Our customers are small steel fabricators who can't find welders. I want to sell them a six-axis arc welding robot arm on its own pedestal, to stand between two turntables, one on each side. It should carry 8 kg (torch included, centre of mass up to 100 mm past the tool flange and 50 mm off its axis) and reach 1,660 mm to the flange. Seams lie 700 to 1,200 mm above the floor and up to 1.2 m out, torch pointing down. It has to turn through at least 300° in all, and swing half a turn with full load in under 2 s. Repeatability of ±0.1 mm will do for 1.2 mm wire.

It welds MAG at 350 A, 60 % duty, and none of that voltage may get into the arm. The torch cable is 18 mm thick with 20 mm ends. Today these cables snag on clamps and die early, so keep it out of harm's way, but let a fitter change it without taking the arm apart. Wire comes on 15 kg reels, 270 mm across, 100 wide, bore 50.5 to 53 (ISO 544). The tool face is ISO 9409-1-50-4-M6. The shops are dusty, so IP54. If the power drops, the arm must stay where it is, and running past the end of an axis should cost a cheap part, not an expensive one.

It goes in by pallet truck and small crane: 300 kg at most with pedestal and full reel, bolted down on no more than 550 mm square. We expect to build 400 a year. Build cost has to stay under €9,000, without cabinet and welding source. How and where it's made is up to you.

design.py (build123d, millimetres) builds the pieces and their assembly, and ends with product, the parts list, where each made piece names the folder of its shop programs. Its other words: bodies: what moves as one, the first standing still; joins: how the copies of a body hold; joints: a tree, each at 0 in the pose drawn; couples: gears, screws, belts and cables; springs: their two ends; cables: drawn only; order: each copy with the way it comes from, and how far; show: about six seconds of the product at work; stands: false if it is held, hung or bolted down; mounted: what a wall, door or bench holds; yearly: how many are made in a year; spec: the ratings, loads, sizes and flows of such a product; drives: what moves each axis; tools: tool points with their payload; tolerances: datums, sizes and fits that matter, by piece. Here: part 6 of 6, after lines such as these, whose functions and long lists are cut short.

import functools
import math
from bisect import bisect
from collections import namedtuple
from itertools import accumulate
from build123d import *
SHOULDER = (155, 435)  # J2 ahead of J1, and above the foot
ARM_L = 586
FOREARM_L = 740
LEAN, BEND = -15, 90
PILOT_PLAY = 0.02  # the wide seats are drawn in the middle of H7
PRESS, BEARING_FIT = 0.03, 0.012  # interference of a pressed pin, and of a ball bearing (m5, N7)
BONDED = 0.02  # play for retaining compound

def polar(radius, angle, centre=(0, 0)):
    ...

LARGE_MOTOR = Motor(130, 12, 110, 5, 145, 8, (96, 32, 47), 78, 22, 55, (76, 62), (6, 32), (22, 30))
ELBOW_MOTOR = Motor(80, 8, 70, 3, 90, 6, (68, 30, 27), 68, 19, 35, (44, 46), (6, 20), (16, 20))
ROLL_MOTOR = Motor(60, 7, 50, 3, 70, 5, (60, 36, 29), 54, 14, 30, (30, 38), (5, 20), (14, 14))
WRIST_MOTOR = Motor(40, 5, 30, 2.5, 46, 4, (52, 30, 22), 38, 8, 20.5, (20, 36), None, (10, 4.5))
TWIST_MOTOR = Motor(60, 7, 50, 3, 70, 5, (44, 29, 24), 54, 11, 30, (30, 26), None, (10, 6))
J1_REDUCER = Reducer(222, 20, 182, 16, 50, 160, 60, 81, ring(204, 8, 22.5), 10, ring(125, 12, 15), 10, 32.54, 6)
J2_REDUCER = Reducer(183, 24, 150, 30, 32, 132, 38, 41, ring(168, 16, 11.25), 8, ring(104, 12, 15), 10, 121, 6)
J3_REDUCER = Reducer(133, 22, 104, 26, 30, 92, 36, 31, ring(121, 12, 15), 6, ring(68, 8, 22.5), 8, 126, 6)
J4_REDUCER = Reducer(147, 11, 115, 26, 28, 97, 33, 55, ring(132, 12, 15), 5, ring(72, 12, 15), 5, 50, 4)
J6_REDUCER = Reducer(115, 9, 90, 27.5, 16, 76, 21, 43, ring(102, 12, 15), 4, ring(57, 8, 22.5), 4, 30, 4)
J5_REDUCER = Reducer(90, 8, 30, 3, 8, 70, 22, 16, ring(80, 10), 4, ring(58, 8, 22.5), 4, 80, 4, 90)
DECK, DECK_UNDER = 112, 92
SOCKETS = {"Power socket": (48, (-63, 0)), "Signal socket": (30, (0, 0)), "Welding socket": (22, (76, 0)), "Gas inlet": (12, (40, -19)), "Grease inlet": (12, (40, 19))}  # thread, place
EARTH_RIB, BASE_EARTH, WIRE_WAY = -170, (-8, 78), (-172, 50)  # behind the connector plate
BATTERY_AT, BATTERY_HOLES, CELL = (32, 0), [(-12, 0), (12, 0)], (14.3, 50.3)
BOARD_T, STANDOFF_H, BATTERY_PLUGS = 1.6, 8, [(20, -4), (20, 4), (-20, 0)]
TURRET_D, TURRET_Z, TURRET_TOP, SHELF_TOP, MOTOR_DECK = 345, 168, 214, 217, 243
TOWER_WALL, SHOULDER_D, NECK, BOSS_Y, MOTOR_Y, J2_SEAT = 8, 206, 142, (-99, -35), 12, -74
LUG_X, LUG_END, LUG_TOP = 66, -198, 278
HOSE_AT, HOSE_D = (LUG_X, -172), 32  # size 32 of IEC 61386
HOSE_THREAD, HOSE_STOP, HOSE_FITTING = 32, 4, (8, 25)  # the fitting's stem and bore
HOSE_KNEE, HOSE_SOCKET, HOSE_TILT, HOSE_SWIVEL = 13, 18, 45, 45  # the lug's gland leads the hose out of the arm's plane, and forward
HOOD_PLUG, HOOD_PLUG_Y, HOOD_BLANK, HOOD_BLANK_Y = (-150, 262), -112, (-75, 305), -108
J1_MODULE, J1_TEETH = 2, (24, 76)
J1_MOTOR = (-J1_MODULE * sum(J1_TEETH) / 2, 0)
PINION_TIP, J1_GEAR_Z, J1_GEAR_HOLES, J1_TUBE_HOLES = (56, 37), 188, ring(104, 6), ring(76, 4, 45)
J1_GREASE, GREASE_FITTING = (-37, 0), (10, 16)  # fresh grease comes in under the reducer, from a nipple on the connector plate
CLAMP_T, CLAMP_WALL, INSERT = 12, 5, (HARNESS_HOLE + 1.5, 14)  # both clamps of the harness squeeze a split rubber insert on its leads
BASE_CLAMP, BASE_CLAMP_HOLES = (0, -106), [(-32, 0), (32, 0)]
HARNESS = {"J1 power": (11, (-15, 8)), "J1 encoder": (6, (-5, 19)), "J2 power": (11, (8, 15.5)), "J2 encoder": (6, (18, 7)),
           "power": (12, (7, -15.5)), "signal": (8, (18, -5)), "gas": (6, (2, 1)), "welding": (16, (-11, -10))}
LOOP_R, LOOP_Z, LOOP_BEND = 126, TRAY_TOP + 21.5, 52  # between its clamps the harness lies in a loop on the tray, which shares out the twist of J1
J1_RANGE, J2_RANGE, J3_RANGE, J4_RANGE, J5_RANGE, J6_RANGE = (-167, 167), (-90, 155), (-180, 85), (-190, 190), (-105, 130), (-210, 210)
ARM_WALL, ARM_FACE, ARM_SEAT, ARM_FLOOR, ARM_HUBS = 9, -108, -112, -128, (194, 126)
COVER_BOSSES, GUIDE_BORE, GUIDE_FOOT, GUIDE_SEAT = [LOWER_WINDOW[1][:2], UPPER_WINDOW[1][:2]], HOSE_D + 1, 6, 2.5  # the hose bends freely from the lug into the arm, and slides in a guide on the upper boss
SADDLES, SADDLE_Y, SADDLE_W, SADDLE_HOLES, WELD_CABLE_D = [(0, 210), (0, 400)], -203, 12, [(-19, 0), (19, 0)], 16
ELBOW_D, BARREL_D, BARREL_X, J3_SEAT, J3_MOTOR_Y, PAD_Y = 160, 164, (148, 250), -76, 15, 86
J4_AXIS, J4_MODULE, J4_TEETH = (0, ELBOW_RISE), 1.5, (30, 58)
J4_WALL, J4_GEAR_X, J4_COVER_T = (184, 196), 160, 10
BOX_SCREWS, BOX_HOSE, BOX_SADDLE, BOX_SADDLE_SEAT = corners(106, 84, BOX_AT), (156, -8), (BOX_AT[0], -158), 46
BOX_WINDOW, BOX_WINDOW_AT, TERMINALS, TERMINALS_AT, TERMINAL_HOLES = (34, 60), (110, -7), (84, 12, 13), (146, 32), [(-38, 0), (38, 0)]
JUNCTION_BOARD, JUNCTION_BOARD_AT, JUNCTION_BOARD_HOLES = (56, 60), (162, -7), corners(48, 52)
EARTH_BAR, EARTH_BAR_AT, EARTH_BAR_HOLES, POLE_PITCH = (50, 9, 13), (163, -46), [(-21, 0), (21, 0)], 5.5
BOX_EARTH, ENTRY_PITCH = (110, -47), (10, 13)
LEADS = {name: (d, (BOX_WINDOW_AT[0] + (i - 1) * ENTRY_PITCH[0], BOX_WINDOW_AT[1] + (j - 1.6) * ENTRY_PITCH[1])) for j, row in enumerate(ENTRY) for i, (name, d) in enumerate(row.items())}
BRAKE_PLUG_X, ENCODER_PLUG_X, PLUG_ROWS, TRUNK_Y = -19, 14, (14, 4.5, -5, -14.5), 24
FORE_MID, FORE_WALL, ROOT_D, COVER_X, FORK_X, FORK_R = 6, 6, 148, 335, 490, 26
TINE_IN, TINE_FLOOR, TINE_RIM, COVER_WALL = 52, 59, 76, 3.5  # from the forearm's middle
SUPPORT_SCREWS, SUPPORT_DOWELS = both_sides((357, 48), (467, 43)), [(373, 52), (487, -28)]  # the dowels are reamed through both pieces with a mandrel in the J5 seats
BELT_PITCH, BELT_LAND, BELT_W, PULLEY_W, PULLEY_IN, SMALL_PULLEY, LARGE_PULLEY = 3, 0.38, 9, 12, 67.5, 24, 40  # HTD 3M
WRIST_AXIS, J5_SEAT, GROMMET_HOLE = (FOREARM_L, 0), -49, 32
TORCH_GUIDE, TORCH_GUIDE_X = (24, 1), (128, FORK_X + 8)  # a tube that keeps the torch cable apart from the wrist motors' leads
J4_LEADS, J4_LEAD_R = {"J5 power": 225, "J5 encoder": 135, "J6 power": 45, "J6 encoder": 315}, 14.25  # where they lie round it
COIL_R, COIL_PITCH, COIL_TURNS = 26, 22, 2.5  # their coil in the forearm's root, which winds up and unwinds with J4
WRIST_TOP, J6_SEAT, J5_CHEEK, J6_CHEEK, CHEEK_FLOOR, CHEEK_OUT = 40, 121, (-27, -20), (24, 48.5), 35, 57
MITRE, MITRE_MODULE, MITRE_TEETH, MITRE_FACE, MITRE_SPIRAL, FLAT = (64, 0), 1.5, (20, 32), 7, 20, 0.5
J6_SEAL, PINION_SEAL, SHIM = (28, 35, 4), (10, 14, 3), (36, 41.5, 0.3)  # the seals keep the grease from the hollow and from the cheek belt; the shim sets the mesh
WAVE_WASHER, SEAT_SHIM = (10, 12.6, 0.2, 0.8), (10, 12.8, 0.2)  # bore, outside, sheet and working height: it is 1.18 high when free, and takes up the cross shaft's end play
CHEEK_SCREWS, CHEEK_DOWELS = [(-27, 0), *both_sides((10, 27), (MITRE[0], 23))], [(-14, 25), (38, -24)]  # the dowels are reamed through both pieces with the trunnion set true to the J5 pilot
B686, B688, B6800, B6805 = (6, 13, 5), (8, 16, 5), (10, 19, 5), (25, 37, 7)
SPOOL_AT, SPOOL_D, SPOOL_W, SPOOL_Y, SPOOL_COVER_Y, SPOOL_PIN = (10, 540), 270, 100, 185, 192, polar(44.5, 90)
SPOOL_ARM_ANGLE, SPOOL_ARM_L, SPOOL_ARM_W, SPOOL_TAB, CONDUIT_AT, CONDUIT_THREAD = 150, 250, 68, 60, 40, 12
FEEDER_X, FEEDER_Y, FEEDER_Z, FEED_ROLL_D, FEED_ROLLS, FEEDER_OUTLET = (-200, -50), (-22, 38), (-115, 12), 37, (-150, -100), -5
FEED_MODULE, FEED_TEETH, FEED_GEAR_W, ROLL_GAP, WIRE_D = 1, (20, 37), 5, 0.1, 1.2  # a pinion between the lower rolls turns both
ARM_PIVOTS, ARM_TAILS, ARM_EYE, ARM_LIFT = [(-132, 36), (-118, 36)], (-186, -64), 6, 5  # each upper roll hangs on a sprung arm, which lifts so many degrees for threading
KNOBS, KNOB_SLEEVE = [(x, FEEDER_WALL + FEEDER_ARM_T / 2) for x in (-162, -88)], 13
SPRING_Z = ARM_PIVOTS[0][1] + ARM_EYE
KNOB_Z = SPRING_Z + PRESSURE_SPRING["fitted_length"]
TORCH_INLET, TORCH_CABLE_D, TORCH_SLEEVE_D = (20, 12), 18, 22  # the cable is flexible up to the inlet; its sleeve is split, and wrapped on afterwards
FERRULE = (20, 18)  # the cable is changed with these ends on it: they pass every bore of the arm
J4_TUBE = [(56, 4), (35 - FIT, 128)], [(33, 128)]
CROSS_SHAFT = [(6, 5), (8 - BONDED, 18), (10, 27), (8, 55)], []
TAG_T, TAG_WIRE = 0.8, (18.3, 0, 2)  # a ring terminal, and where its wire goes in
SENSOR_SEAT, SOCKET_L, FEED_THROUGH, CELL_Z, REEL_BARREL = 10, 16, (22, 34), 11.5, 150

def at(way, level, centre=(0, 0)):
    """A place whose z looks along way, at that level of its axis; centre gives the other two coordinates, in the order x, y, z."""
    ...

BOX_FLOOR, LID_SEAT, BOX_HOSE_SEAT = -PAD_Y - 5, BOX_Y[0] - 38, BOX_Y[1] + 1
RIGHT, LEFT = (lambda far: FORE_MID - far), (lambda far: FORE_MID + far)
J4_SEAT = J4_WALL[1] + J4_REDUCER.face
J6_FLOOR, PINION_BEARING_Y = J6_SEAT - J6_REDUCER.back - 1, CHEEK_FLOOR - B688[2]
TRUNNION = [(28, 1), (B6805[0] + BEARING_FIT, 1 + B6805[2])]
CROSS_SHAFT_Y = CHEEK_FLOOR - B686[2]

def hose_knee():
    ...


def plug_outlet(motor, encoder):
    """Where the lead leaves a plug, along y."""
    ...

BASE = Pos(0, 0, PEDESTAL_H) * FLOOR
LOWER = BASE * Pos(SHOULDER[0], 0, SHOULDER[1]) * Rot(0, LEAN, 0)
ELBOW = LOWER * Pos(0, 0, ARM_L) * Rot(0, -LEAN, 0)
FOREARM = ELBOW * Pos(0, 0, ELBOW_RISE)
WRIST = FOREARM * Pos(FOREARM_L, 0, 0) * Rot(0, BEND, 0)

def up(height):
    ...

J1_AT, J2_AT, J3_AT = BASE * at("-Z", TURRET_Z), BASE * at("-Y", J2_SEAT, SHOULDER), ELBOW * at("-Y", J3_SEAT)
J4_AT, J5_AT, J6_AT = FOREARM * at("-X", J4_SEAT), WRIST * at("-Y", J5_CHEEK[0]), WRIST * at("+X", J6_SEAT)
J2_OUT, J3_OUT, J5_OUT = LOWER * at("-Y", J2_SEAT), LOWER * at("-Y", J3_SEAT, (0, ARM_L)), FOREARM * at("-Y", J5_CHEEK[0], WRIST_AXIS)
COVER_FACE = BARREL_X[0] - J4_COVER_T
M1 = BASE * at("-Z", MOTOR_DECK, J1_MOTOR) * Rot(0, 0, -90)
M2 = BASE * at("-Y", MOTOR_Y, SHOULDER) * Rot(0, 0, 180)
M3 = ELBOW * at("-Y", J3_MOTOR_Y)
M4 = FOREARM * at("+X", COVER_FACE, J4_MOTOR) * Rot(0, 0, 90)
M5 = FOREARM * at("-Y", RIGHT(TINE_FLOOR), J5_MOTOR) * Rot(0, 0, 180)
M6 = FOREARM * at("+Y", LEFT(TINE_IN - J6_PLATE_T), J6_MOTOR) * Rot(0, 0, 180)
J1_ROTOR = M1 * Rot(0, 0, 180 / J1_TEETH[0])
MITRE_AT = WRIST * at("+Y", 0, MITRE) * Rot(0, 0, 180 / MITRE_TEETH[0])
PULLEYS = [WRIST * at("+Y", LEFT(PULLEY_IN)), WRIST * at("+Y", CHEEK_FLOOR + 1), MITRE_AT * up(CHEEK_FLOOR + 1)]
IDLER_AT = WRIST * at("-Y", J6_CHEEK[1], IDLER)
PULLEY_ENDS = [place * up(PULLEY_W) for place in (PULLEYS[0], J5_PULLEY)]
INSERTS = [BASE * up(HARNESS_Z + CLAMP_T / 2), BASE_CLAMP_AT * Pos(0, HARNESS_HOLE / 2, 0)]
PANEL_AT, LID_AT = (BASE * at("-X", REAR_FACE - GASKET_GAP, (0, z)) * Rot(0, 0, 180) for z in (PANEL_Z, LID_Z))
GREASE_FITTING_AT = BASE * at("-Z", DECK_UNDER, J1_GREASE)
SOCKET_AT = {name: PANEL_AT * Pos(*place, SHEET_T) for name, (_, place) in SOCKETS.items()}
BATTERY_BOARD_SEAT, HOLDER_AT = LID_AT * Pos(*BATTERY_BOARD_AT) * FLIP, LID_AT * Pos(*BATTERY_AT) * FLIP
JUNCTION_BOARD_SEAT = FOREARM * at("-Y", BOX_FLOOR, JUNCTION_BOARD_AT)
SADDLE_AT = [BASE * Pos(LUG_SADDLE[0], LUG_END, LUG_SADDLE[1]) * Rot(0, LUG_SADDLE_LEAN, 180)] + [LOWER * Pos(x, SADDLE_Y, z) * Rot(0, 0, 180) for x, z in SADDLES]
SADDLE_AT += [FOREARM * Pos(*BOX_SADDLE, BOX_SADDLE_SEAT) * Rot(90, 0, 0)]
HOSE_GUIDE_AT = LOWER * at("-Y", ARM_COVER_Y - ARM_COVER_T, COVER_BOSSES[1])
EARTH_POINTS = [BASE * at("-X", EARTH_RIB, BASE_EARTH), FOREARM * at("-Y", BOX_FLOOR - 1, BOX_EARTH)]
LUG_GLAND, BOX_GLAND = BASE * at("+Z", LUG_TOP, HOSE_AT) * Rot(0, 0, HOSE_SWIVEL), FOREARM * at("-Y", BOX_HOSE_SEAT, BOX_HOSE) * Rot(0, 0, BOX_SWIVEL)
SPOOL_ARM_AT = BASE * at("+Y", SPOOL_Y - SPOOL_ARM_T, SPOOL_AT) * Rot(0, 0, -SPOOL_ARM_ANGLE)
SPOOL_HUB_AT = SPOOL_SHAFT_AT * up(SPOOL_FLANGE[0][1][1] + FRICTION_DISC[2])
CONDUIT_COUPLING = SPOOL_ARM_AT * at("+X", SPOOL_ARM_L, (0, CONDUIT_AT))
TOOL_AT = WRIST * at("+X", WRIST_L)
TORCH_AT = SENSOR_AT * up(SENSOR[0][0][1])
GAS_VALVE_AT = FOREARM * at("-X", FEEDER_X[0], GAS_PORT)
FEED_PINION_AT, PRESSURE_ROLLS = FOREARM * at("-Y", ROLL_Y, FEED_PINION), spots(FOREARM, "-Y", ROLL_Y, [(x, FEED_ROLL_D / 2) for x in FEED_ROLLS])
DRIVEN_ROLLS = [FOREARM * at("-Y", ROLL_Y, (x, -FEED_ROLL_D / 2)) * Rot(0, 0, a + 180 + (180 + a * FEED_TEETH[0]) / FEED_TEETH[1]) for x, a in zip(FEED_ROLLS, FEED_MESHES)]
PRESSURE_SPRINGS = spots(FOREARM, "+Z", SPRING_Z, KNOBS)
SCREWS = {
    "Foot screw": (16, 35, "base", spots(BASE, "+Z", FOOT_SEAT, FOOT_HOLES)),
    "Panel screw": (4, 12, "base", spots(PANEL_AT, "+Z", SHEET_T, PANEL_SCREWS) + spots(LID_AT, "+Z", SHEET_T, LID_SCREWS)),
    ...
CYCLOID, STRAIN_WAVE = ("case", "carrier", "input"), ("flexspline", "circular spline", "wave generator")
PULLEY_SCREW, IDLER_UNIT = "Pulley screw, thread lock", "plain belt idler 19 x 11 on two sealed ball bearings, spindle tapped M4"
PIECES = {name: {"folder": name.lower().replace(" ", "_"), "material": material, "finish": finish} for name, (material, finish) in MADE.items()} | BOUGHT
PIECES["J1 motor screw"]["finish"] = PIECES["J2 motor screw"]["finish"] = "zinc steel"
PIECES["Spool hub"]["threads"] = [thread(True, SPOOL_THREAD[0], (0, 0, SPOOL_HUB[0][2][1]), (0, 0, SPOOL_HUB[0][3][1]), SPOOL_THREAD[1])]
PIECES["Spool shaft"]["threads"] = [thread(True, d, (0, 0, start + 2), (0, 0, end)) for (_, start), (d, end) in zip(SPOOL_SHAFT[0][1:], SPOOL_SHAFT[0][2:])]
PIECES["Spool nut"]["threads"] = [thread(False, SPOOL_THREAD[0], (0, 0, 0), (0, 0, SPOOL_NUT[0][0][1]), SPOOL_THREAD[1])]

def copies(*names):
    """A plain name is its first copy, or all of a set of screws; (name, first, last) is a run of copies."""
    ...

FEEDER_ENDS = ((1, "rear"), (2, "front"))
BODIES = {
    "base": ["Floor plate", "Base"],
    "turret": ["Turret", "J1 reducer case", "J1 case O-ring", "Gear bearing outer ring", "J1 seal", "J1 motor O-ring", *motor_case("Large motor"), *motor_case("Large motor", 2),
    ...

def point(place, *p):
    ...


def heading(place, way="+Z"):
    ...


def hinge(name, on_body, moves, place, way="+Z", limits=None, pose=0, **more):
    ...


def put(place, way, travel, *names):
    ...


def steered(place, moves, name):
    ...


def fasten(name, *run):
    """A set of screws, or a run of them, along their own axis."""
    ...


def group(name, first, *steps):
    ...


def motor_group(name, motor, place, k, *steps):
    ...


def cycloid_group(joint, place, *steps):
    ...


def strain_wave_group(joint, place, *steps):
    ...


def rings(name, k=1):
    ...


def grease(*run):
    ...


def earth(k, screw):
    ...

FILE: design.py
def pulley_steps(k, spacer, pulley):
    """The belt hangs on its motor's pulley, and this one slides into it."""
    place = PULLEY_ENDS[k - 1]
    return put(place, "+Z", 30, spacer), put(place, "+Z", 30, pulley), put(place, "+Z", 10, ("Pulley washer", k)), put(place, "+Z", 20, (PULLEY_SCREW, k))


def wrist_motor(joint, motor, place, plate):
    """It gets its pulley and its plate on the bench."""
    set_screws = [put(place, way, 20, (f"{joint} set screw, thread lock", k)) for k, way in enumerate(("+X", "+Y"), 1)]
    return motor_group(f"{joint} motor", motor, place, 1, put(place, "+Z", 40, f"{joint} motor pulley"), *set_screws, put(place, "+Z", 40, plate), fasten(f"{motor} screw"))


def board_steps(place, name, first):
    return put(place, "+Z", 20, ("Standoff", first, first + 3)), put(place, "+Z", 20, name), put(place, "+Z", 20, ("Board screw", first, first + 3))


ORDER = [
    {"put": copies("Floor plate")}, put(BASE, "+Z", 20, "Column"), put(BASE, "+Z", 20, "Top plate"), put(BASE, "+Z", 30, ("Foot dowel", 1, 2)),
    put(BASE, "+Z", 10, "Earth washer"), put(BASE, "+Z", 30, "Earth bolt"),
    # J1
    cycloid_group("J1", J1_AT, put(BASE, "+Z", 30, "Centre gear"), fasten("Centre gear screw, thread lock"), put(BASE, "+Z", 30, *rings("Gear bearing"))),
    group("J1 tube", ["J1 tube"], put(BASE, "+Z", 160, "J1 tube O-ring")),
    group("tray", ["Harness tray"], put(BASE, "+Z", 20, ("Harness grommet", 2)), put(BASE, "+Z", 70, "Harness clamp"), fasten("Harness clamp screw, thread lock")),  # with the harness in it
    group("base and turret", ["Turret"], put(BASE, "-Z", 70, "@J1 reducer"), fasten("J1 case screw"), put(BASE, "-Z", 50, "Stop pin"), put(BASE, "-Z", 30, "Buffer"),
          put(BASE, "-Z", 80, "Base"), fasten("J1 carrier screw"), put(BASE, "-Z", 260, "@J1 tube"), fasten("J1 tube screw"), put(BASE, "-Z", 120, "Grease fitting"), put(BASE, "+Z", 30, "J1 seal"), *grease(1),
          put(BASE, "-Z", 80, "@tray"), fasten("Tray screw")),
    put(BASE, "+Z", 40, "@base and turret"), fasten("Foot screw"),
    motor_group("J1 motor", "Large motor", J1_ROTOR, 1, put(M1, "+Z", 70, "J1 pinion"), put(J1_ROTOR, "+X", 20, "J1 set screw, thread lock")),
    put(BASE, "+Z", 20, "J1 motor O-ring"), put(BASE, "+Z", 100, "@J1 motor"), fasten("J1 motor screw"),
    # J2
    put(BASE, "+Z", 20, "Angle hose fitting"), cycloid_group("J2", J2_AT), put(BASE, "-Y", 130, "@J2 reducer"), fasten("J2 case screw"), put(BASE, "+Y", 30, "J2 seal"),
    motor_group("J2 motor", "Large motor", M2, 2), put(BASE, "+Y", 80, "@J2 motor"), fasten("J2 motor screw"), put(M2, "+Z", 60, "Draw bolt ring"), fasten("J2 draw bolt, thread lock"),
    group("lower arm", ["Lower arm"], put(LOWER, "+Y", 50, ("Stop pin", 2, 3)), put(LOWER, "+Y", 40, ("Buffer", 2, 3))),
    put(LOWER, "-Y", 120, "@lower arm"), put(LOWER, "-Y", 10, ("J2 washer", 1, 12)), fasten("J2 carrier screw"), *grease(2), *grease(3),
    # J3 and J4
    cycloid_group("J3", J3_AT), motor_group("J3 motor", "J3 motor", M3, 1),
    motor_group("J4 motor", "J4 motor", M4, 1, put(M4, "+Z", 50, "J4 pinion"), put(M4, "+X", 20, "J4 set screw, thread lock")),
    strain_wave_group("J4", J4_AT),

    group("forearm", ["Forearm"], put(FOREARM, "+Y", 20, ("Small reducer pin", 4)), put(FOREARM, "-X", 50, "@J4 reducer"), fasten("J4 flange screw"), put(FOREARM, "+X", 30, "Torch cable grommet"), put(FOREARM, "+Y", 20, *rings("Input bearing", 2))),
    group("elbow", ["Elbow housing"], put(ELBOW, "+X", 70, ("Small reducer pin", 2)), put(ELBOW, "-Y", 130, "@J3 reducer"), fasten("J3 case screw"), put(ELBOW, "+Y", 30, "J3 seal"), put(ELBOW, "+Y", 80, "@J3 motor"),
          fasten("J3 motor screw"), put(M3, "+Z", 60, ("Draw bolt ring", 2)), fasten("J3 draw bolt, thread lock"), *grease(5),
          put(ELBOW, "+X", 100, "@forearm"), fasten("J4 spline screw"), put(ELBOW, "-X", 50, "J4 gear"), fasten("J4 gear screw, thread lock"),
          put(ELBOW, "-X", 30, ("Dowel", 1, 2)), put(ELBOW, "-X", 30, "Gear cover"), fasten("Gear cover screw"), put(ELBOW, "-X", 150, "J4 tube"), fasten("J4 tube screw"), *grease(6, 7),
          steered(FOREARM, [("+X", 155), ("+Y", 120)], "J4 V-ring"), put(ELBOW, "-X", 30, "Lead grommet"), put(ELBOW, "-X", 390, "Torch guide"), put(ELBOW, "-X", 60, "@J4 motor"), fasten("J4 motor screw")),
    put(ELBOW, "+Y", 60, "@elbow"), put(LOWER, "-Y", 10, ("Washer", 1, 8)), fasten("J3 carrier screw"), *grease(4),
    # J5 and J6
    group("cross shaft", ["Cross shaft"], put(WRIST, "-Y", 30, ("Small pulley", 2))),
    group("cheek cover", ["Cheek cover"], put(WRIST, "-Y", 20, *rings("Shaft bearing")), put(WRIST, "-Y", 20, *rings("Small bearing", 2)), put(WRIST, "+Y", 20, *rings("Wrist bearing")),
          put(WRIST, "-Y", 20, "Idler spindle", "Idler roller"), put(WRIST, "+Y", 20, "Idler washer"), fasten("Idler screw, thread lock")),
    strain_wave_group("J5", J5_AT, put(WRIST, "+Y", 20, *rings("Input bearing"))),
    group("ring gear", ["Mitre ring gear"], put(WRIST, "+X", 20, "J6 seal"), put(WRIST, "+X", 20, "Mitre shim")), strain_wave_group("J6", J6_AT, put(WRIST, "-X", 30, "@ring gear")),
    group("tool flange", ["Tool flange"], put(WRIST, "-X", 20, ("Small reducer pin", 6))),
    group("wrist", ["Wrist housing"], put(WRIST, "+Y", 30, "Seat shim"), put(WRIST, "+Y", 30, "Wave washer"), put(WRIST, "+Y", 30, *rings("Small bearing")),
          put(WRIST, "+Y", 30, "Pinion seal"), put(WRIST, "+Y", 30, *rings("Shaft bearing", 2)), steered(WRIST, [("-Y", 30), ("+X", 110)], "Mitre pinion"),
          put(WRIST, "+Y", 30, "Pinion spacer"), put(WRIST, "+Y", 30, ("Small pulley", 3)), put(WRIST, "+Y", 30, "Cheek belt"), put(WRIST, "+Y", 30, "@cross shaft"), put(WRIST, "+Y", 20, ("Cheek dowel", 1, 2)),
          put(WRIST, "+Y", 50, "@cheek cover"), fasten("Cheek screw"), put(WRIST, "+X", 80, "@J6 reducer"), fasten("J6 flange screw"), put(WRIST, "-X", 140, "Wrist liner"), fasten("Liner screw"),
          put(WRIST, "-X", 80, "Cable funnel"), fasten("Funnel screw, thread lock"), put(WRIST, "+X", 20, "@tool flange"), fasten("Tool flange screw, thread lock"), put(WRIST, "-Y", 30, "@J5 reducer"), fasten("J5 flange screw"), *grease(8, 9)),
    wrist_motor("J5", "Wrist motor", M5, "Motor plate"), wrist_motor("J6", "J6 motor", M6, "J6 motor plate"),
    group("support arm", ["Support arm"], put(FOREARM, "-Y", 50, "@J6 motor"), put(FOREARM, "+Y", 30, ("Tension washer", 1, 4)), fasten("Tension screw")),
    put(FOREARM, "+Y", 200, "@wrist"), fasten("J5 spline screw"), put(FOREARM, "+Y", 30, ("Dowel", 3, 4)), put(FOREARM, "+Y", 140, "@support arm"), fasten("Support screw"),
    put(M5, "+Z", 140, "@J5 motor"), fasten("Motor plate screw"),  # each motor's plugs are made through the window in the other tine
    put(M5, "+Z", 30, "J5 belt"), *pulley_steps(2, "J5 spacer", "Large pulley"), put(M6, "+Z", 30, "J6 belt"), *pulley_steps(1, "Cross shaft spacer", "Small pulley"),
    put(FOREARM, "+Y", 30, "Cover gasket"), put(FOREARM, "+Y", 30, "Forearm cover"), fasten("Forearm cover screw", 1, 6),
    put(FOREARM, "-Y", 30, ("Cover gasket", 2)), put(FOREARM, "-Y", 30, ("Forearm cover", 2)), fasten("Forearm cover screw", 7, 12),
    # the harness, and what closes over it
    group("harness plate", ["Harness plate"], put(BASE, "+Z", 20, "Harness grommet"), fasten("Pinch screw, thread lock")), put(BASE, "+Z", 320, "@harness plate"), fasten("Harness plate screw"),
    group("hood", ["Motor hood"], put(BASE, "-Y", 40, "Welding feed-through"), fasten("Blanking screw")),  # the welding lead is bolted on before the hood comes down
    put(BASE, "+Z", 340, "@hood"), put(BASE, "+Z", 70, "Hood screw"),
    group("connector plate", ["Connector plate"], put(PANEL_AT, "+Z", 30, *SOCKETS), put(PANEL_AT, "-Z", 30, "Power panel nut", "Large panel nut", "Middle panel nut", "Small panel nut", ("Small panel nut", 3))),
    group("battery lid", ["Battery lid"], *board_steps(HOLDER_AT, "Battery board", 1), put(HOLDER_AT, "+Z", 30, "Cell holder"), put(HOLDER_AT, "+Z", 30, ("Board screw", 9, 10)),
          put(HOLDER_AT, "+Z", 30, "Encoder cell")),
    *earth(1, "Base earth screw"), put(BASE, "-X", 10, "Panel gasket", "Battery gasket"), put(BASE, "-X", 40, "@connector plate"), put(BASE, "-X", 40, "@battery lid"), fasten("Panel screw"),
    group("junction box", ["Junction box"], put(FOREARM, "+Y", 20, "Window grommet"), put(FOREARM, "-Y", 60, "Terminal block", "Earth bar"), fasten("Terminal screw"), *earth(2, "Box earth screw")),
    put(FOREARM, "-Y", 120, "@junction box"), fasten("Junction box screw"), *board_steps(JUNCTION_BOARD_SEAT, "Junction board", 5),
    put(FOREARM, "-Y", 40, "Lid gasket"), put(FOREARM, "-Y", 40, "Junction lid"), fasten("Junction lid screw"), put(FOREARM, "-Y", 20, ("Angle hose fitting", 2)),
    put(LOWER, "-Y", 80, ("Cover standoff", 1, 4)), put(LOWER, "-Y", 80, "Shoulder cover", "Elbow cover"), fasten("Arm cover screw"), put(LOWER, "-Y", 80, "Hose guide"), fasten("Hose guide screw"),
    put(BASE, "-Y", 30, ("Cable saddle", 1, 3)), fasten("Lug saddle screw"), fasten("Arm saddle screw"), put(FOREARM, "+Z", 30, ("Cable saddle", 4)), fasten("Box saddle screw"),
    # welding gear
    group("feeder", ["Feeder body", "Feeder pinion", ("Feed roll", 1, 2), ("Pressure roll", 1, 2), "Rear pressure arm", "Front pressure arm"],
          put(FOREARM, "+Z", 40, ("Pressure spring", 1, 2)), put(FOREARM, "+Z", 40, ("Pressure knob", 1, 2)), put(FOREARM, "+X", 20, "Torch connector")),
    put(FOREARM, "+Y", 60, "Feeder bracket"), fasten("Bracket screw, thread lock"), put(FOREARM, "+Y", 20, ("Insulating bush", 1, 4)), put(FOREARM, "-Y", 20, "Feeder insulator"),
    put(FOREARM, "-X", 200, "@feeder"), put(FOREARM, "+Y", 10, ("Washer", 9, 12)), fasten("Feeder screw, thread lock"), put(FOREARM, "-X", 30, "Gas valve"),
    group("insulating flange", ["Insulating flange"], put(WRIST, "-X", 20, "Tool pin")), put(WRIST, "+X", 30, "@insulating flange"),
    put(WRIST, "+X", 20, ("Flange washer", 1, 4)), fasten("Insulating flange screw"),
    put(WRIST, "+X", 30, "Collision sensor"), fasten("Sensor screw"), put(WRIST, "+X", 40, "Torch flange", "Torch body", "Gas nozzle"), fasten("Torch screw"),
    group("spool shaft", ["Spool flange"], put(BASE, "+Y", 20, "Spool shaft")),
    group("spool holder", ["Post foot"], put(BASE, "+Z", 20, "Spool post"), put(BASE, "+Y", 20, "Spool arm"), put(BASE, "+Y", 20, "@spool shaft"), fasten("Spool flange screw, thread lock"),
          put(CONDUIT_COUPLING, "+Z", 30, "Conduit coupling"), put(CONDUIT_COUPLING, "-Z", 30, ("Small panel nut", 2))),
    put(BASE, "+Y", 120, "@spool holder"), fasten("Post screw, thread lock"), group("spool hub", ["Spool hub"], fasten("Drive pin"), put(BASE, "-Y", 20, "Drive pin nut")),
    *[put(BASE, "+Y", 160, name) for name in ("Friction disc", "@spool hub", "Thrust washer", "Brake spring", "Spring washer", "Lock nut")],
    put(BASE, "+Y", 160, "Wire reel", "Welding wire"), *[put(BASE, "+Y", 160, name) for name in ("Spool nut", "Cover washer", "Spool cover", "Cover nut")],
]


def joined(how, *pairs):
    return [[*copies(a), *copies(b), how] for a, b in pairs]


# Liquid gasket seals the gear cover, the J4 motor and tube on it, and the liner, reducers and cheek cover on the wrist; the screws that open into a grease room have thread sealant
JOINS = [
    *joined("weld", ("Column", "Floor plate"), ("Column", "Top plate"), ("Spool post", "Post foot"), ("Spool post", "Spool arm"), ("Spool shaft", "Spool flange")),
    *joined("glue", (("Small pulley", 2), "Cross shaft"), (("Small pulley", 3), "Mitre pinion"), ("Gear bearing outer ring", "Turret"),  # retaining compound; flats drive the pulleys
            (("Shaft bearing inner ring", 2), "Mitre pinion"), (("Shaft bearing outer ring", 2), "Wrist housing")),
    *joined("clamp", ("Harness grommet", "Harness plate"), (("Harness grommet", 2), "Harness clamp")),
    *joined("press", *[(("Foot dowel", k), "Top plate") for k in (1, 2)], *[(("Dowel", k), "Elbow housing") for k in (1, 2)], *[(("Dowel", k), "Forearm") for k in (3, 4)],
            *[(("Cheek dowel", k), "Wrist housing") for k in (1, 2)], ("J4 V-ring", "J4 tube"), ("Tool pin", "Insulating flange"),
            ("J1 seal", "Turret"), ("J2 seal", "Turret"), ("J3 seal", "Elbow housing"), ("Gear bearing inner ring", "Centre gear"), ("Wrist bearing inner ring", "Cheek cover"),
            ("Pinion seal", "Wrist housing"), ("Shaft bearing outer ring", "Cheek cover"), (("Small bearing outer ring", 2), "Cheek cover"),
            ("Input bearing outer ring", "J5 reducer flexspline"), (("Input bearing outer ring", 2), "Forearm"), ("J6 seal", "Mitre ring gear"),
            *[(("Stop pin", k), link) for k, link in enumerate(("Turret", "Lower arm", "Lower arm"), 1)], *[(("Buffer", k), ("Stop pin", k)) for k in (1, 2, 3)],
            *[(("Reducer pin", 2 * k + j - 1), f"J{k} reducer {CYCLOID[j]}") for k in (1, 2, 3) for j in (0, 1)],
            *[(("Small reducer pin", 2 * k - 1), f"J{k + 3} reducer flexspline") for k in (1, 2, 3)],
            *[(("Small reducer pin", 2 * k), link) for k, link in enumerate(("Elbow housing", "Forearm", "Tool flange"), 1)],
            ("Mitre ring gear", "J6 reducer wave generator"), ("Lead grommet", "J4 tube"), ("Torch guide", "Lead grommet"), ("Torch cable grommet", "Forearm"), ("Window grommet", "Junction box")),
    *joined("snap", ("Encoder cell", "Cell holder")),
]


def follows(joint, drive, ratio, follower, driver, **more):
    return {"follows": joint, "drive": drive, **({"ratio": ratio} if ratio else {}), "between": copies(follower, driver), **more}


def drive(joint, motor, k, rated, peak, speed, **more):
    return {"joint": joint, "by": copies((f"{motor} stator", k), (f"{motor} rotor", k)), "rated": rated, "peak": peak, "speed": speed, "brake": True, **more}


FRAMES = {"base": BASE, "turret": BASE, "lower arm": LOWER, "elbow": FOREARM, "forearm": FOREARM, "wrist": WRIST, "flange": WRIST}


def via(body, *points):
    """Points of a cable in its link's own coordinates: x, y, z and the way that it runs there."""
    return [[body, point(FRAMES[body], *p[:3]), heading(FRAMES[body], tuple(Vector(*p[3:]).normalized()))] for p in points]


def ends(body, place, way, *p):
    return [[body, point(place, *p), heading(place, way)]]


def plugged(body, place, motor, encoder):
    return ends(body, place, "-Y", *plug_outlet(motor, encoder))


def cable(d, *runs, finish="black rubber"):
    return {"d": d, "finish": finish, "through": [p for run in runs for p in run]}


SOCKET_PINS = {"J1 power": (-10, 7), "J2 power": (6, 11), "power": (3, -11), "J1 encoder": (-4, 6), "J2 encoder": (5, 4), "signal": (1, -6)}


def riser(name, socket, joins, *runs, **more):
    """From its socket, by those angles of the loop, through the clamp on the tray, round the base, up the J1 tube and through the clamp on the turret."""
    d, (x, y) = HARNESS[name]
    z, turn, clamped = LOOP_Z + y, (LOOP_BEND, LOOP_BEND), -BASE_CLAMP[1]
    arc = lambda r, a, z: (*polar(r - x, a), z, *polar(1, a + 90), 0)
    ways = [ends("base", INSERTS[1], "+Z", x, y, side * INSERT[1] / 2) for side in (-1, 1)]
    loop = [arc(clamped + (LOOP_R - clamped) * k / 3, 270 + 45 * k, z) for k in (1, 2, 3)]
    rise = [(*polar(LOOP_BEND - x, 105, turn), z, *polar(1, 195), 0), (x, LOOP_BEND, z, 0, -1, 0), (x, y, LOOP_Z + LOOP_BEND, 0, 0, 1)]
    return cable(d, ends("base", SOCKET_AT[socket], "-Z", *SOCKET_PINS.get(name, (0, 0)), -SOCKET_L), via("base", *[arc(clamped, a, z + 8) for a in joins]), *ways,
                 via("base", *loop, *rise), ends("turret", INSERTS[0], "+Z", x, y, INSERT[1] / 2), *runs, **more)


def to_the_hose(x, y, *points):
    """By those points to its place in the lug's gland."""
    return via("turret", *points, (HOSE_AT[0] + x, HOSE_AT[1] + y, LUG_TOP + HOSE_STOP, 0, 0, 1))


def board_plug(x, y):
    return JUNCTION_BOARD_AT[0] + x, BOX_FLOOR - STANDOFF_H - BOARD_T - 2, JUNCTION_BOARD_AT[1] + y


def terminal(axis):
    return TERMINALS_AT[0] + 3 * POLE_PITCH * (axis - 4.5), BOX_FLOOR - 1 - TERMINALS[2], TERMINALS_AT[1]


def earth_way(k):
    return EARTH_BAR_AT[0] + POLE_PITCH * (k - 3.5), BOX_FLOOR - 1 - EARTH_BAR[2], EARTH_BAR_AT[1]


def encoder_plug(axis):
    return board_plug(ENCODER_PLUG_X, PLUG_ROWS[axis - 3])


EARTH_CORE, HOSE_END = "#8fb51e plastic", (BOX_HOSE[0], BOX_HOSE_SEAT - HOSE_STOP, BOX_HOSE[1])


def lead(name, start, *runs):
    """From a plug, a terminal or the hose, out through its hole in the window."""
    d, (x, z) = LEADS[name]
    return cable(d, via("elbow", (*start, 0, 1 if start == HOSE_END else -1, 0), (x, -PAD_Y - 9, z, 0, 1, 0), (x, -PAD_Y + 3, z, 0, 1, 0)), *runs)


def tail(axis, start, finish):
    """Cores of a motor's power lead that leave it inside the window."""
    x, z = LEADS[f"J{axis} power"][1]
    return cable(2, via("elbow", (*start, 0, -1, 0), (x, -PAD_Y - 9, z, 0, 1, 0)), finish=finish)


def through_j4(name):
    """Straight through the J4 tube, beside the torch guide, then in a loose coil round it."""
    angle, mouth = J4_LEADS[name], COVER_FACE - J4_TUBE[0][0][1]
    (y, z), end = polar(J4_LEAD_R, angle), mouth + J4_TUBE[0][-1][1]
    coil = [(end + 12 + COIL_PITCH * k / 4, *polar(COIL_R, angle + 90 * k), COIL_PITCH / (2 * math.pi), *polar(COIL_R, angle + 90 * k + 90)) for k in range(1, round(4 * COIL_TURNS) + 1)]
    return via("elbow", (mouth - 24, y - 22, math.copysign(17 if y > 0 else 12, z), 0, 1, 0), (mouth - 3, y, z, 1, 0, 0), (end, y, z, 1, 0, 0)) + via("forearm", *coil)


def earthed(body, k):
    return ends(body, EARTH_POINTS[k - 1] * up(TAG_T), "-X", *TAG_WIRE)


def in_saddle(body, place, way="+Z"):
    return ends(body, place, way, 0, WELD_CABLE_D / 2 - 0.1, 0)


TORCH_ARCH = via("forearm", (FORK_X + 10, 0, 0, 1, 0, 0), (655, 0, 56, 1, 0, 0)) + via("wrist", (24, 0, 0, 1, 0, 0))
CONDUIT_SLEEVE = via("turret", (-870, -152, 665, 0, 0, 1), (-857, -141, 773, 0.3, 0.2, 1))  # the conduit is 2 m long, so that it follows the feeder over the whole of J2 and J3

# Rails, all from the cabinet through the sockets in the base:
#   motors: 3 x 200 V from one amplifier each. J1 and J2 11 A (33 peak) on the power socket's 40 A pins and 2.5 mm2 cores; J3 4.2 A (13), J4 and J6 1.6 A (5), J5 1.1 A (3.5)
#     on its 13 A pins, through the hose to the terminal block, whose 12 poles take these phases only, and on in each motor's power lead
#   brakes: 24 V 3 A from the stop relay, which also takes the torque off the amplifiers. J1 and J2 in their power leads, with varistors at the relay;
#     the pairs in the power leads of J3 to J6 plug into the junction board, whose 33 V suppressors let the brakes close at once
#   encoders: 5 V 1 A and one RS-485 pair each; signal socket, each motor's encoder lead. 3.6 V from the battery board keeps their count; the zero marks give it back
#   feeder 24 V 5 A with its encoder, and gas valve 24 V 0.2 A: from the welding source, through the hose and the junction box
#   collision switch: 24 V 10 mA into the stop relay; junction board, torch cable
#   welding current 350 A at 60 % duty, on 70 mm2: welding socket, feed-through, welding cable, feeder outlet, torch cable; it returns through the work
#   the wire, the feeder, the torch and its sensor are at the welding voltage; the reel, the conduit coupling, the feeder's insulator, the torch cable's sheath and the insulating flange keep it off the arm
#   protective earth: power socket to a screw in the base and to the J1 and J2 power leads; through the hose to the earth bar, and from there to the junction box's screw
#     and the power leads of J3 to J6; the pedestal has a bolt of its own
#   each rail has its breaker or fuse in the cabinet
# The shielding gas (15 l/min at 2 bar) goes from the inlet through hose, valve, feeder and torch cable; the hoses are among the cables
CABLES = [
    riser("J1 power", "Power socket", (190, 230), via("turret", (-16, 40, 325, 0, 0.8, 1), (-42, 80, 355, -1, 0.5, 0.1)), plugged("turret", M1, LARGE_MOTOR, False)),
    riser("J1 encoder", "Signal socket", (220,), via("turret", (-6, 30, 350, 0, 0.3, 1), (-44, 56, 393, -1, 0.2, 0.1)), plugged("turret", M1, LARGE_MOTOR, True)),
    riser("J2 power", "Power socket", (190, 230), via("turret", (40, 14, 315, 0.6, 0.1, 1), (60, 46, 356, 0.3, 1, 0.5), (68, 90, 368, 0.1, 1, 0.4)), plugged("turret", M2, LARGE_MOTOR, False)),
    riser("J2 encoder", "Signal socket", (220,), via("turret", (43, 1, 312, 0.3, 0, 1), (54, 14, 362, 0.4, 0.7, 1), (76, 60, 378, 0.3, 1, -0.1), (90, 132, 362, 0.2, 1, 0.1)), plugged("turret", M2, LARGE_MOTOR, True)),
    riser("power", "Power socket", (190, 230), to_the_hose(-3, -5, (20, -74, 293, 0.3, -1, -0.6), (49, -115, 243, 0.7, -1, -0.5))),
    riser("signal", "Signal socket", (220,), to_the_hose(7, 0, (22, -44, 296, 0.1, -1, -0.2), (37, -84, 264, 0.9, -1, -0.7), (73, -146, 247, 0, -1, 0.1))),
    riser("gas", "Gas inlet", (230,), to_the_hose(-1, 6, (3, -45, 294, 0.2, -1, -0.3), (40, -79, 240, 1, -0.8, -0.7), (61, -145, 252, -0.1, -1, 0.3)), finish="blue plastic"),
    riser("welding", "Welding socket", (), via("turret", (-14, -34, 335, -0.2, -0.8, 1), (-71, -82, 376, -1, -0.2, -0.1), (-133, -84, 322, -0.4, 0, -1), (HOOD_PLUG[0], -83, HOOD_PLUG[1] + 10, -0.2, 0, -1))),  # its arch lets the hood lift over the motor
    cable(6, ends("base", SOCKET_AT["Grease inlet"], "-Z", 0, 0, -SOCKET_L), via("base", (-110, -18, 66, 1, 0.3, -0.1), (J1_GREASE[0] - 20, 0, 56, 1, 0, 0)), ends("base", GREASE_FITTING_AT, "-Z", 0, 0, GREASE_FITTING[1])),
    cable(3, ends("base", HOLDER_AT, "+Z", -CELL[1] / 2 - 1.5, 0, CELL_Z + 2.3), ends("base", HOLDER_AT, "-X", -35, -2, 26), ends("base", BATTERY_BOARD_SEAT, "-Z", *BATTERY_PLUGS[0], 12), finish="red plastic"),
    cable(3, ends("base", BATTERY_BOARD_SEAT, "+Z", *BATTERY_PLUGS[2], 12), via("base", (*WIRE_WAY, 104, 0, 0, -1), (-166, 30, 72, 0, -1, -0.6)), ends("base", SOCKET_AT["Signal socket"], "+Z", -8, 0, -SOCKET_L)),
    cable(3, ends("base", SOCKET_AT["Power socket"], "-Z", 16, 0, -SOCKET_L), via("base", (-172, 34, 70, 0, -0.7, 0.7)), earthed("base", 1), finish=EARTH_CORE),
    # hose and welding cable, up the arm
    cable(HOSE_D, *[ends("turret", LUG_GLAND * hose_knee(), "+Z", 0, 0, z) for z in (HOSE_STOP, HOSE_SOCKET)], via("turret", (104, -208, 394, 0.2, 0, 1)),
          via("lower arm", (0, -167, 200, 0, 0.1, 1)), ends("lower arm", HOSE_GUIDE_AT, "+Y", 0, 0, GUIDE_FOOT + GUIDE_BORE / 2), via("lower arm", (-4, -188, 550, 0, -0.5, 1)), via("elbow", (34, -274, -100, 1, -0.3, 0.95)),
          *[ends("elbow", BOX_GLAND * hose_knee(), "-Z", 0, 0, z) for z in (HOSE_SOCKET, HOSE_STOP)]),
    cable(WELD_CABLE_D, ends("turret", BASE * at("-Y", HOOD_PLUG_Y, HOOD_PLUG), "+Z", 0, 0, FEED_THROUGH[1]), via("turret", (-70, -208, 238, 1, 0, -0.15)), in_saddle("turret", SADDLE_AT[0]),
          via("turret", (165, -309, 414, 0.1, 0, 1)), in_saddle("lower arm", SADDLE_AT[1]), in_saddle("lower arm", SADDLE_AT[2]),
          via("elbow", (80, -264, -274, 0.7, -0.5, 0.5), (205, -314, -155, 0.2, 0.1, 1), (160, -258, 14, -0.3, 0.6, 0.8)), in_saddle("elbow", SADDLE_AT[3], "-Z"),
          via("elbow", (138, -124, 58, -0.5, 1, 0.05), (84, -76, 52, -1, 0.4, -0.2), (FEEDER_OUTLET - 18, -23, 4, -0.6, 0.7, -0.3))),
    # in the junction box, and on from it
    cable(HARNESS["power"][0], via("elbow", (*HOSE_END, 0, 1, 0), (*terminal(4.5), 0, 1, 0))),
    cable(6, via("elbow", (*HOSE_END, 0, 1, 0), (*board_plug(ENCODER_PLUG_X - 4.5, TRUNK_Y), 0, 1, 0))),
    cable(4, via("elbow", (*HOSE_END, 0, 1, 0), (*board_plug(BRAKE_PLUG_X + 6, TRUNK_Y), 0, 1, 0))),
    cable(3, via("elbow", (*HOSE_END, 0, 1, 0), (*earth_way(6), 0, 1, 0)), finish=EARTH_CORE),
    cable(3, via("elbow", (*earth_way(1), 0, -1, 0), (138, -110, BOX_EARTH[1], -0.4, 1, 0)), earthed("elbow", 2), finish=EARTH_CORE),
    *[tail(axis, earth_way(axis - 1), EARTH_CORE) for axis in range(3, 7)],
    *[tail(axis, board_plug(BRAKE_PLUG_X, y), "red plastic") for axis, y in enumerate(PLUG_ROWS, 3)],
    lead("collision", board_plug(BRAKE_PLUG_X + 12.5, -TRUNK_Y), via("elbow", (80, -40, 6, -1, 0.6, 0), (FEEDER_OUTLET, -14, 6, -1, 0.1, 0))),
    lead("J3 power", terminal(3), via("elbow", (108, 0, -26, -0.1, 1, 0), (86, 58, -56, -0.3, 0.5, -1), (56, 94, -130, -0.1, 0.2, -1)), plugged("elbow", M3, ELBOW_MOTOR, False)),
    lead("J3 encoder", encoder_plug(3), via("elbow", (98, 0, -24, -0.1, 1, 0), (74, 62, -60, -0.3, 0.7, -1), (50, 120, -132, -0.1, 0.3, -1)), plugged("elbow", M3, ELBOW_MOTOR, True)),
    lead("J4 power", terminal(4), via("elbow", (84, -54, -27, -1, 0.5, 0)), plugged("elbow", M4, ROLL_MOTOR, False)),
    lead("J4 encoder", encoder_plug(4), via("elbow", (62, -58, -30, -1, 0.2, 0)), plugged("elbow", M4, ROLL_MOTOR, True)),
    lead("feeder", HOSE_END, via("elbow", (86, 0, -22, -0.3, 1, 0), (20, 56, -50, -1, 0.1, -0.4), (-70, 60, -88, -1, 0, 0), (-120, 60, -72, -1, 0, 0.5))),
    lead("valve", HOSE_END, via("elbow", (30, -48, -70, -1, 0, -0.5), (-190, -36, -102, -1, 0, 0)), ends("elbow", GAS_VALVE_AT, "+X", -15, 0, 22)),
    lead("gas", HOSE_END, via("elbow", (30, -56, -50, -1, 0, -0.3), (-230, -30, -70, -1, 0.1, 0.1), (-322, -4, -78, 0, 0.4, -1)), ends("elbow", GAS_VALVE_AT, "-Z", 0, 0, 64)),
    lead("J5 power", terminal(5), through_j4("J5 power"), via("forearm", (346, 3, 25, 1, 0, -0.3), (370, 14, 11, 1, 0.2, 0)), plugged("forearm", M5, WRIST_MOTOR, False)),
    lead("J5 encoder", encoder_plug(5), through_j4("J5 encoder"), via("forearm", (364, 39, 6, 1, 0.1, 0)), plugged("forearm", M5, WRIST_MOTOR, True)),
    lead("J6 power", terminal(6), through_j4("J6 power"), via("forearm", (345, -2, -26, 1, 0.3, 0.2), (361, -2, -19, 1, -0.3, 0.2)), plugged("forearm", M6, TWIST_MOTOR, False)),
    lead("J6 encoder", encoder_plug(6), through_j4("J6 encoder"), via("forearm", (360, -31, -14, 1, 0, 0)), plugged("forearm", M6, TWIST_MOTOR, True)),
    # wire and torch: the torch cable, and the sleeve on its free arch; the wire conduit, and the sleeve on its middle
    cable(TORCH_CABLE_D, via("elbow", (FEEDER_OUTLET, 0, 0, 1, 0, 0), (TORCH_GUIDE_X[0], 0, 0, 1, 0, 0)), TORCH_ARCH, via("wrist", (J6_SEAT, 0, 0, 1, 0, 0)), ends("flange", TORCH_AT, "+Z", 0, 0, -TORCH_INLET[1])),
    cable(FERRULE[0], via("elbow", *[(FEEDER_OUTLET + far, 0, 0, 1, 0, 0) for far in (0, FERRULE[1])]), finish="black plastic"),
    cable(FERRULE[0], *[ends("flange", TORCH_AT, "+Z", 0, 0, -TORCH_INLET[1] - far) for far in (FERRULE[1], 0)], finish="black plastic"),
    cable(TORCH_SLEEVE_D, TORCH_ARCH),
    cable(12, ends("turret", CONDUIT_COUPLING, "+Z", 0, 0, 18), via("turret", (-487, 234, 727, -1, 0, -0.35), (-680, 160, 552, -0.65, -0.9, -1), (-806, -60, 490, -0.65, -1, 0.6)), CONDUIT_SLEEVE,
          via("elbow", (-570, -42, -132, 1, 0.2, 0.6), (FEEDER_X[0], 0, 0, 1, 0, 0))),
    cable(20, CONDUIT_SLEEVE),
    cable(WIRE_D, ends("turret", SPOOL_ARM_AT, (0.84, -0.55, 0), *polar(SPOOL_D / 2 - 7, 57), CONDUIT_AT), ends("turret", CONDUIT_COUPLING, "+Z", 0, 0, -SOCKET_L), finish="copper"),
    cable(WIRE_D, via("elbow", (FEEDER_X[0], 0, 0, 1, 0, 0), (FEEDER_X[1], 0, 0, 1, 0, 0)), finish="copper"),
]


def pilots(datums, *seats, faces=()):
    """Each seat is a point on its axis, its diameter and its position. Those that are drawn in the middle of their band are finished to a gauge. Faces lie within 0.05."""
    rounds = [{"at": list(p), "d": d, "size": "JS7" if d % 1 else "H7", "position": zone, "ra": 1.6} for p, d, zone in seats]
    return {"general": "ISO 2768-mK", "datums": [list(p) for p in datums], "features": rounds + [{"at": list(p), "place": 0.05} for p in faces]}


def dowel_holes(points, y, d, zone=0.03):
    return [((x, y, z), d, zone) for x, z in points]


def on_dowels(points, y, d):
    return [(x + d / 2, y, z) for x, z in points]

TOLERANCES = {
    "Base": pilots([(100, 100, 0), (J1_REDUCER.output / 2, 0, DECK - 2)],
                   ((0, 0, DECK - 2), J1_REDUCER.output + PILOT_PLAY, 0.1)),
    "Turret": pilots([(0, 112, TURRET_Z), (J1_REDUCER.body / 2, 0, TURRET_Z + 8)],
                     ((0, 0, TURRET_Z + 8), J1_REDUCER.body + PILOT_PLAY, 0.06), ((*J1_MOTOR, MOTOR_DECK - 4), LARGE_MOTOR.pilot + PILOT_PLAY, 0.06),
                     ((SHOULDER[0], J2_SEAT + 15, SHOULDER[1]), J2_REDUCER.body + PILOT_PLAY, 0.06), ((SHOULDER[0], MOTOR_Y - 3, SHOULDER[1]), LARGE_MOTOR.pilot + PILOT_PLAY, 0.06)),
    "Lower arm": pilots([(0, ARM_SEAT, 30), (J2_REDUCER.output / 2, ARM_SEAT + 2, 0)],
                        ((0, ARM_SEAT + 2, 0), J2_REDUCER.output + PILOT_PLAY, 0.1), ((0, ARM_SEAT + 2, ARM_L), J3_REDUCER.output + PILOT_PLAY, 0.1)),
    "Elbow housing": pilots([(0, J3_SEAT, 60.5), (J3_REDUCER.body / 2, J3_SEAT + 13, 0)],
                            ((0, J3_SEAT + 13, 0), J3_REDUCER.body + PILOT_PLAY, 0.05), ((0, J3_MOTOR_Y - 2, 0), ELBOW_MOTOR.pilot, 0.04), ((J4_WALL[1] + 2, *J4_AXIS), J4_REDUCER.output, 0.1)),
    "Forearm": pilots([(J4_SEAT, 0, 66), (J4_SEAT + 13, 0, J4_REDUCER.body / 2)],
                      ((J4_SEAT + 13, 0, 0), J4_REDUCER.body + PILOT_PLAY, 0.1), ((FOREARM_L, J5_SEAT + 1, 0), J5_REDUCER.output, 0.06),
                      *dowel_holes(SUPPORT_DOWELS, LEFT(TINE_IN - 4), 6 - PRESS, 0.05), faces=[(FORK_X, LEFT(TINE_IN), 50), (FOREARM_L, J5_SEAT, 20)]),
    # The two bearings of J5 in line, and the end play of the cross shaft within its wave washer's travel
    "Support arm": pilots([(600, LEFT(TINE_IN), 0), *on_dowels(SUPPORT_DOWELS, LEFT(TINE_IN + 4), 6)],
                          ((FOREARM_L, LEFT(TINE_IN + 3), 0), B6805[1], 0.05), *dowel_holes(SUPPORT_DOWELS, LEFT(TINE_IN + 4), 6, 0.05)),
    "Wrist housing": pilots([(0, J5_CHEEK[0], 25), (J5_REDUCER.body / 2, J5_CHEEK[0] + 2, 0)],
                            ((0, J5_CHEEK[0] + 2, 0), J5_REDUCER.body, 0.03), ((0, CHEEK_FLOOR - 3, 0), B686[1], 0.03), ((MITRE[0], CHEEK_FLOOR - 3, 0), B688[1] + BONDED, 0.03),
                            ((J6_SEAT - 10, 0, 0), J6_REDUCER.body, 0.05), ((WRIST_TOP + 3, 0, 0), J6_SEAL[0], 0.08), *dowel_holes(CHEEK_DOWELS, J6_CHEEK[1] - 3, 4 - PRESS),
                            faces=[(0, J6_CHEEK[1], -22), (0, CROSS_SHAFT_Y - WAVE_WASHER[3] - SEAT_SHIM[2], 4), (MITRE[0], PINION_BEARING_Y, 7.8)]),
    "Cheek cover": pilots([(0, J6_CHEEK[1], -22), *on_dowels(CHEEK_DOWELS, J6_CHEEK[1] + 4, 4)],
                          ((0, CHEEK_OUT + 2, 0), B688[1] - BEARING_FIT, 0.03), ((MITRE[0], J6_CHEEK[1] + 3, 0), B686[1] - BEARING_FIT, 0.03), *dowel_holes(CHEEK_DOWELS, J6_CHEEK[1] + 4, 4),
                          faces=[(0, CHEEK_OUT + B688[2], 7.2)]),
    "Cross shaft": pilots([(4.3, 0, CROSS_SHAFT[0][2][1]), (-B688[0] / 2, 0, CROSS_SHAFT[0][2][1] + 2)], faces=[(-3.3, 0, CROSS_SHAFT[0][0][1])]),
    "together": [["Forearm", "Support arm"], ["Wrist housing", "Cheek cover"]],
}
TOLERANCES["Cheek cover"]["features"].append({"at": [TRUNNION[1][0] / 2, CHEEK_OUT + 4, 0], "size": "js7", "position": 0.03, "ra": 1.6})

product = {
    "name": "Six-axis arc welding robot on a pedestal",
    "yearly": 400,
    "pieces": PIECES,
    "bodies": {name: copies(*parts, *[screw for screw in SCREWS if SCREWS[screw][2] == name]) for name, parts in BODIES.items()},
    "joins": JOINS,
    "joints": [
        hinge("J1", "base", "turret", BASE * up(TURRET_Z), "+Z", J1_RANGE),
        hinge("J2", "turret", "lower arm", LOWER * Pos(0, J2_SEAT, 0), "+Y", J2_RANGE, LEAN),
        hinge("J3", "lower arm", "elbow", J3_AT, "-Z", J3_RANGE, -LEAN),
        hinge("J4", "elbow", "forearm", J4_AT, "-Z", J4_RANGE),
        hinge("J5", "forearm", "wrist", WRIST, "+Y", J5_RANGE, BEND),
        hinge("J6", "wrist", "flange", J6_AT, "+Z", J6_RANGE),
        hinge("centre gear", "turret", "centre gear", BASE * up(J1_GEAR_Z)), hinge("J1 rotor", "turret", "J1 rotor", M1, "-Z"),
        hinge("J2 rotor", "turret", "J2 rotor", M2, "-Z"), hinge("J3 rotor", "elbow", "J3 rotor", M3, "-Z"),
        hinge("J4 gear", "elbow", "J4 gear", J4_AT, "-Z"), hinge("J4 rotor", "elbow", "J4 rotor", M4),
        hinge("J5 input", "forearm", "J5 input", J5_OUT, "-Z"), hinge("J5 rotor", "forearm", "J5 rotor", M5, "-Z"),
        hinge("J6 input", "wrist", "J6 input", J6_AT), hinge("mitre shaft", "wrist", "mitre shaft", MITRE_AT * up(CHEEK_FLOOR)),
        hinge("cross shaft", "wrist", "cross shaft", PULLEYS[1]), hinge("J6 rotor", "forearm", "J6 rotor", M6), hinge("idler", "wrist", "idler", IDLER_AT * up(PULLEY_W / 2)),
        hinge("spool", "turret", "spool", SPOOL_HUB_AT, holds_by=copies("Friction disc", "Spool hub")),
        hinge("wire feed", "elbow", "feeder pinion", FEED_PINION_AT),
        *[joint for k, end in FEEDER_ENDS for joint in (
            hinge(f"{end} feed roll", "elbow", f"{end} feed roll", DRIVEN_ROLLS[k - 1]),
            hinge(f"{end} arm", "elbow", f"{end} arm", FOREARM * at("+Y", KNOBS[k - 1][1], ARM_PIVOTS[k - 1]), "+Z" if end == "rear" else "-Z", (0, ARM_LIFT)),
            hinge(f"{end} pressure roll", f"{end} arm", f"{end} pressure roll", PRESSURE_ROLLS[k - 1]))],
    ],
    "couples": [
        follows("centre gear", "J1", -J1_REDUCER.ratio, "J1 reducer input", "J1 reducer carrier", unit=True),
        follows("J1 rotor", "centre gear", -J1_TEETH[1] / J1_TEETH[0], "J1 pinion", "Centre gear"),
        follows("J2 rotor", "J2", J2_REDUCER.ratio, "J2 reducer input", "J2 reducer carrier", unit=True),
        follows("J3 rotor", "J3", -J3_REDUCER.ratio, "J3 reducer input", "J3 reducer carrier", unit=True),
        follows("J4 gear", "J4", -J4_REDUCER.ratio, "J4 reducer wave generator", "J4 reducer flexspline", unit=True),
        follows("J4 rotor", "J4 gear", -J4_TEETH[1] / J4_TEETH[0], "J4 pinion", "J4 gear"),
        follows("J5 input", "J5", -J5_REDUCER.ratio, "J5 reducer wave generator", "J5 reducer flexspline", unit=True),
        follows("J5 rotor", "J5 input", None, "J5 motor pulley", "Large pulley", belt="J5 belt-1"),
        follows("J6 input", "J6", J6_REDUCER.ratio + 1, "J6 reducer wave generator", "J6 reducer circular spline", unit=True),
        follows("mitre shaft", "J6 input", -MITRE_TEETH[1] / MITRE_TEETH[0], "Mitre pinion", "Mitre ring gear"),
        follows("cross shaft", "mitre shaft", None, ("Small pulley", 2), ("Small pulley", 3), belt="Cheek belt-1"),
        follows("J6 rotor", "cross shaft", None, "J6 motor pulley", "Small pulley", belt="J6 belt-1"),  # this motor also turns once with each turn of J5
        *[follows(f"{end} feed roll", "wire feed", -FEED_TEETH[0] / FEED_TEETH[1], ("Feed roll", k), "Feeder pinion") for k, end in FEEDER_ENDS],
        *[follows(f"{end} pressure roll", f"{end} feed roll", None, ("Pressure roll", k), ("Feed roll", k), friction=True) for k, end in FEEDER_ENDS],
    ],
    "springs": [{"copy": f"Pressure spring-{k}", "from": [f"{end} arm", point(PRESSURE_SPRINGS[k - 1])], "to": ["elbow", point(PRESSURE_SPRINGS[k - 1], 0, 0, KNOB_Z - SPRING_Z)]} for k, end in FEEDER_ENDS],
    "drives": [
        drive("J1", "Large motor", 1, 490, 1225, 169), drive("J2", "Large motor", 2, 580, 1500, 169), drive("J3", "J3 motor", 1, 240, 610, 169),
        drive("J4", "J4 motor", 1, 42, 120, 301), drive("J5", "Wrist motor", 1, 26, 74, 220), drive("J6", "J6 motor", 1, 11.5, 33, 743, **{"with": "J5"}),
        {"joint": "wire feed", "by": copies("Feeder body", "Feeder pinion"), "rated": 1.6, "peak": 3.2, "speed": 1900, "brake": False},
    ],
    "tools": [{"on": "Tool flange-1", "at": point(TOOL_AT), "payload_kg": 8}],
    "tolerances": TOLERANCES,
    "cables": CABLES,
    "order": ORDER,
    "show": [
        {"move": {"J1": 60, "J2": 25, "J3": -10, "J5": -25}, "seconds": 1.4},
        {"move": {"J2": 55, "J3": -10, "J4": 35, "J5": -40, "J6": 60}, "seconds": 1},
        {"move": {"J1": 100, "J2": 60, "J3": -20, "J4": -35, "J6": -60, "spool": -120, "wire feed": 1530}, "seconds": 2, "steady": True},
        {"move": {"J1": -75, "J2": 20, "J3": 0, "J4": 0, "J5": -15, "J6": 0}, "seconds": 1.6},
        {"move": {"J1": 0, "J2": 0, "J5": 0}, "seconds": 1},
    ],
    "stands": False,
    "mounted": ["Floor plate-1"],  # by four M16 anchors, which belong to the floor
    # IP54: gaskets and grommets close the base, the junction box and the forearm. Hood and lower arm only shield sealed motors, plugs and cables
    "spec": {"grams": 258000, "mates": [["Tool flange-1", "PCD 50"]], "ip": 54},
}
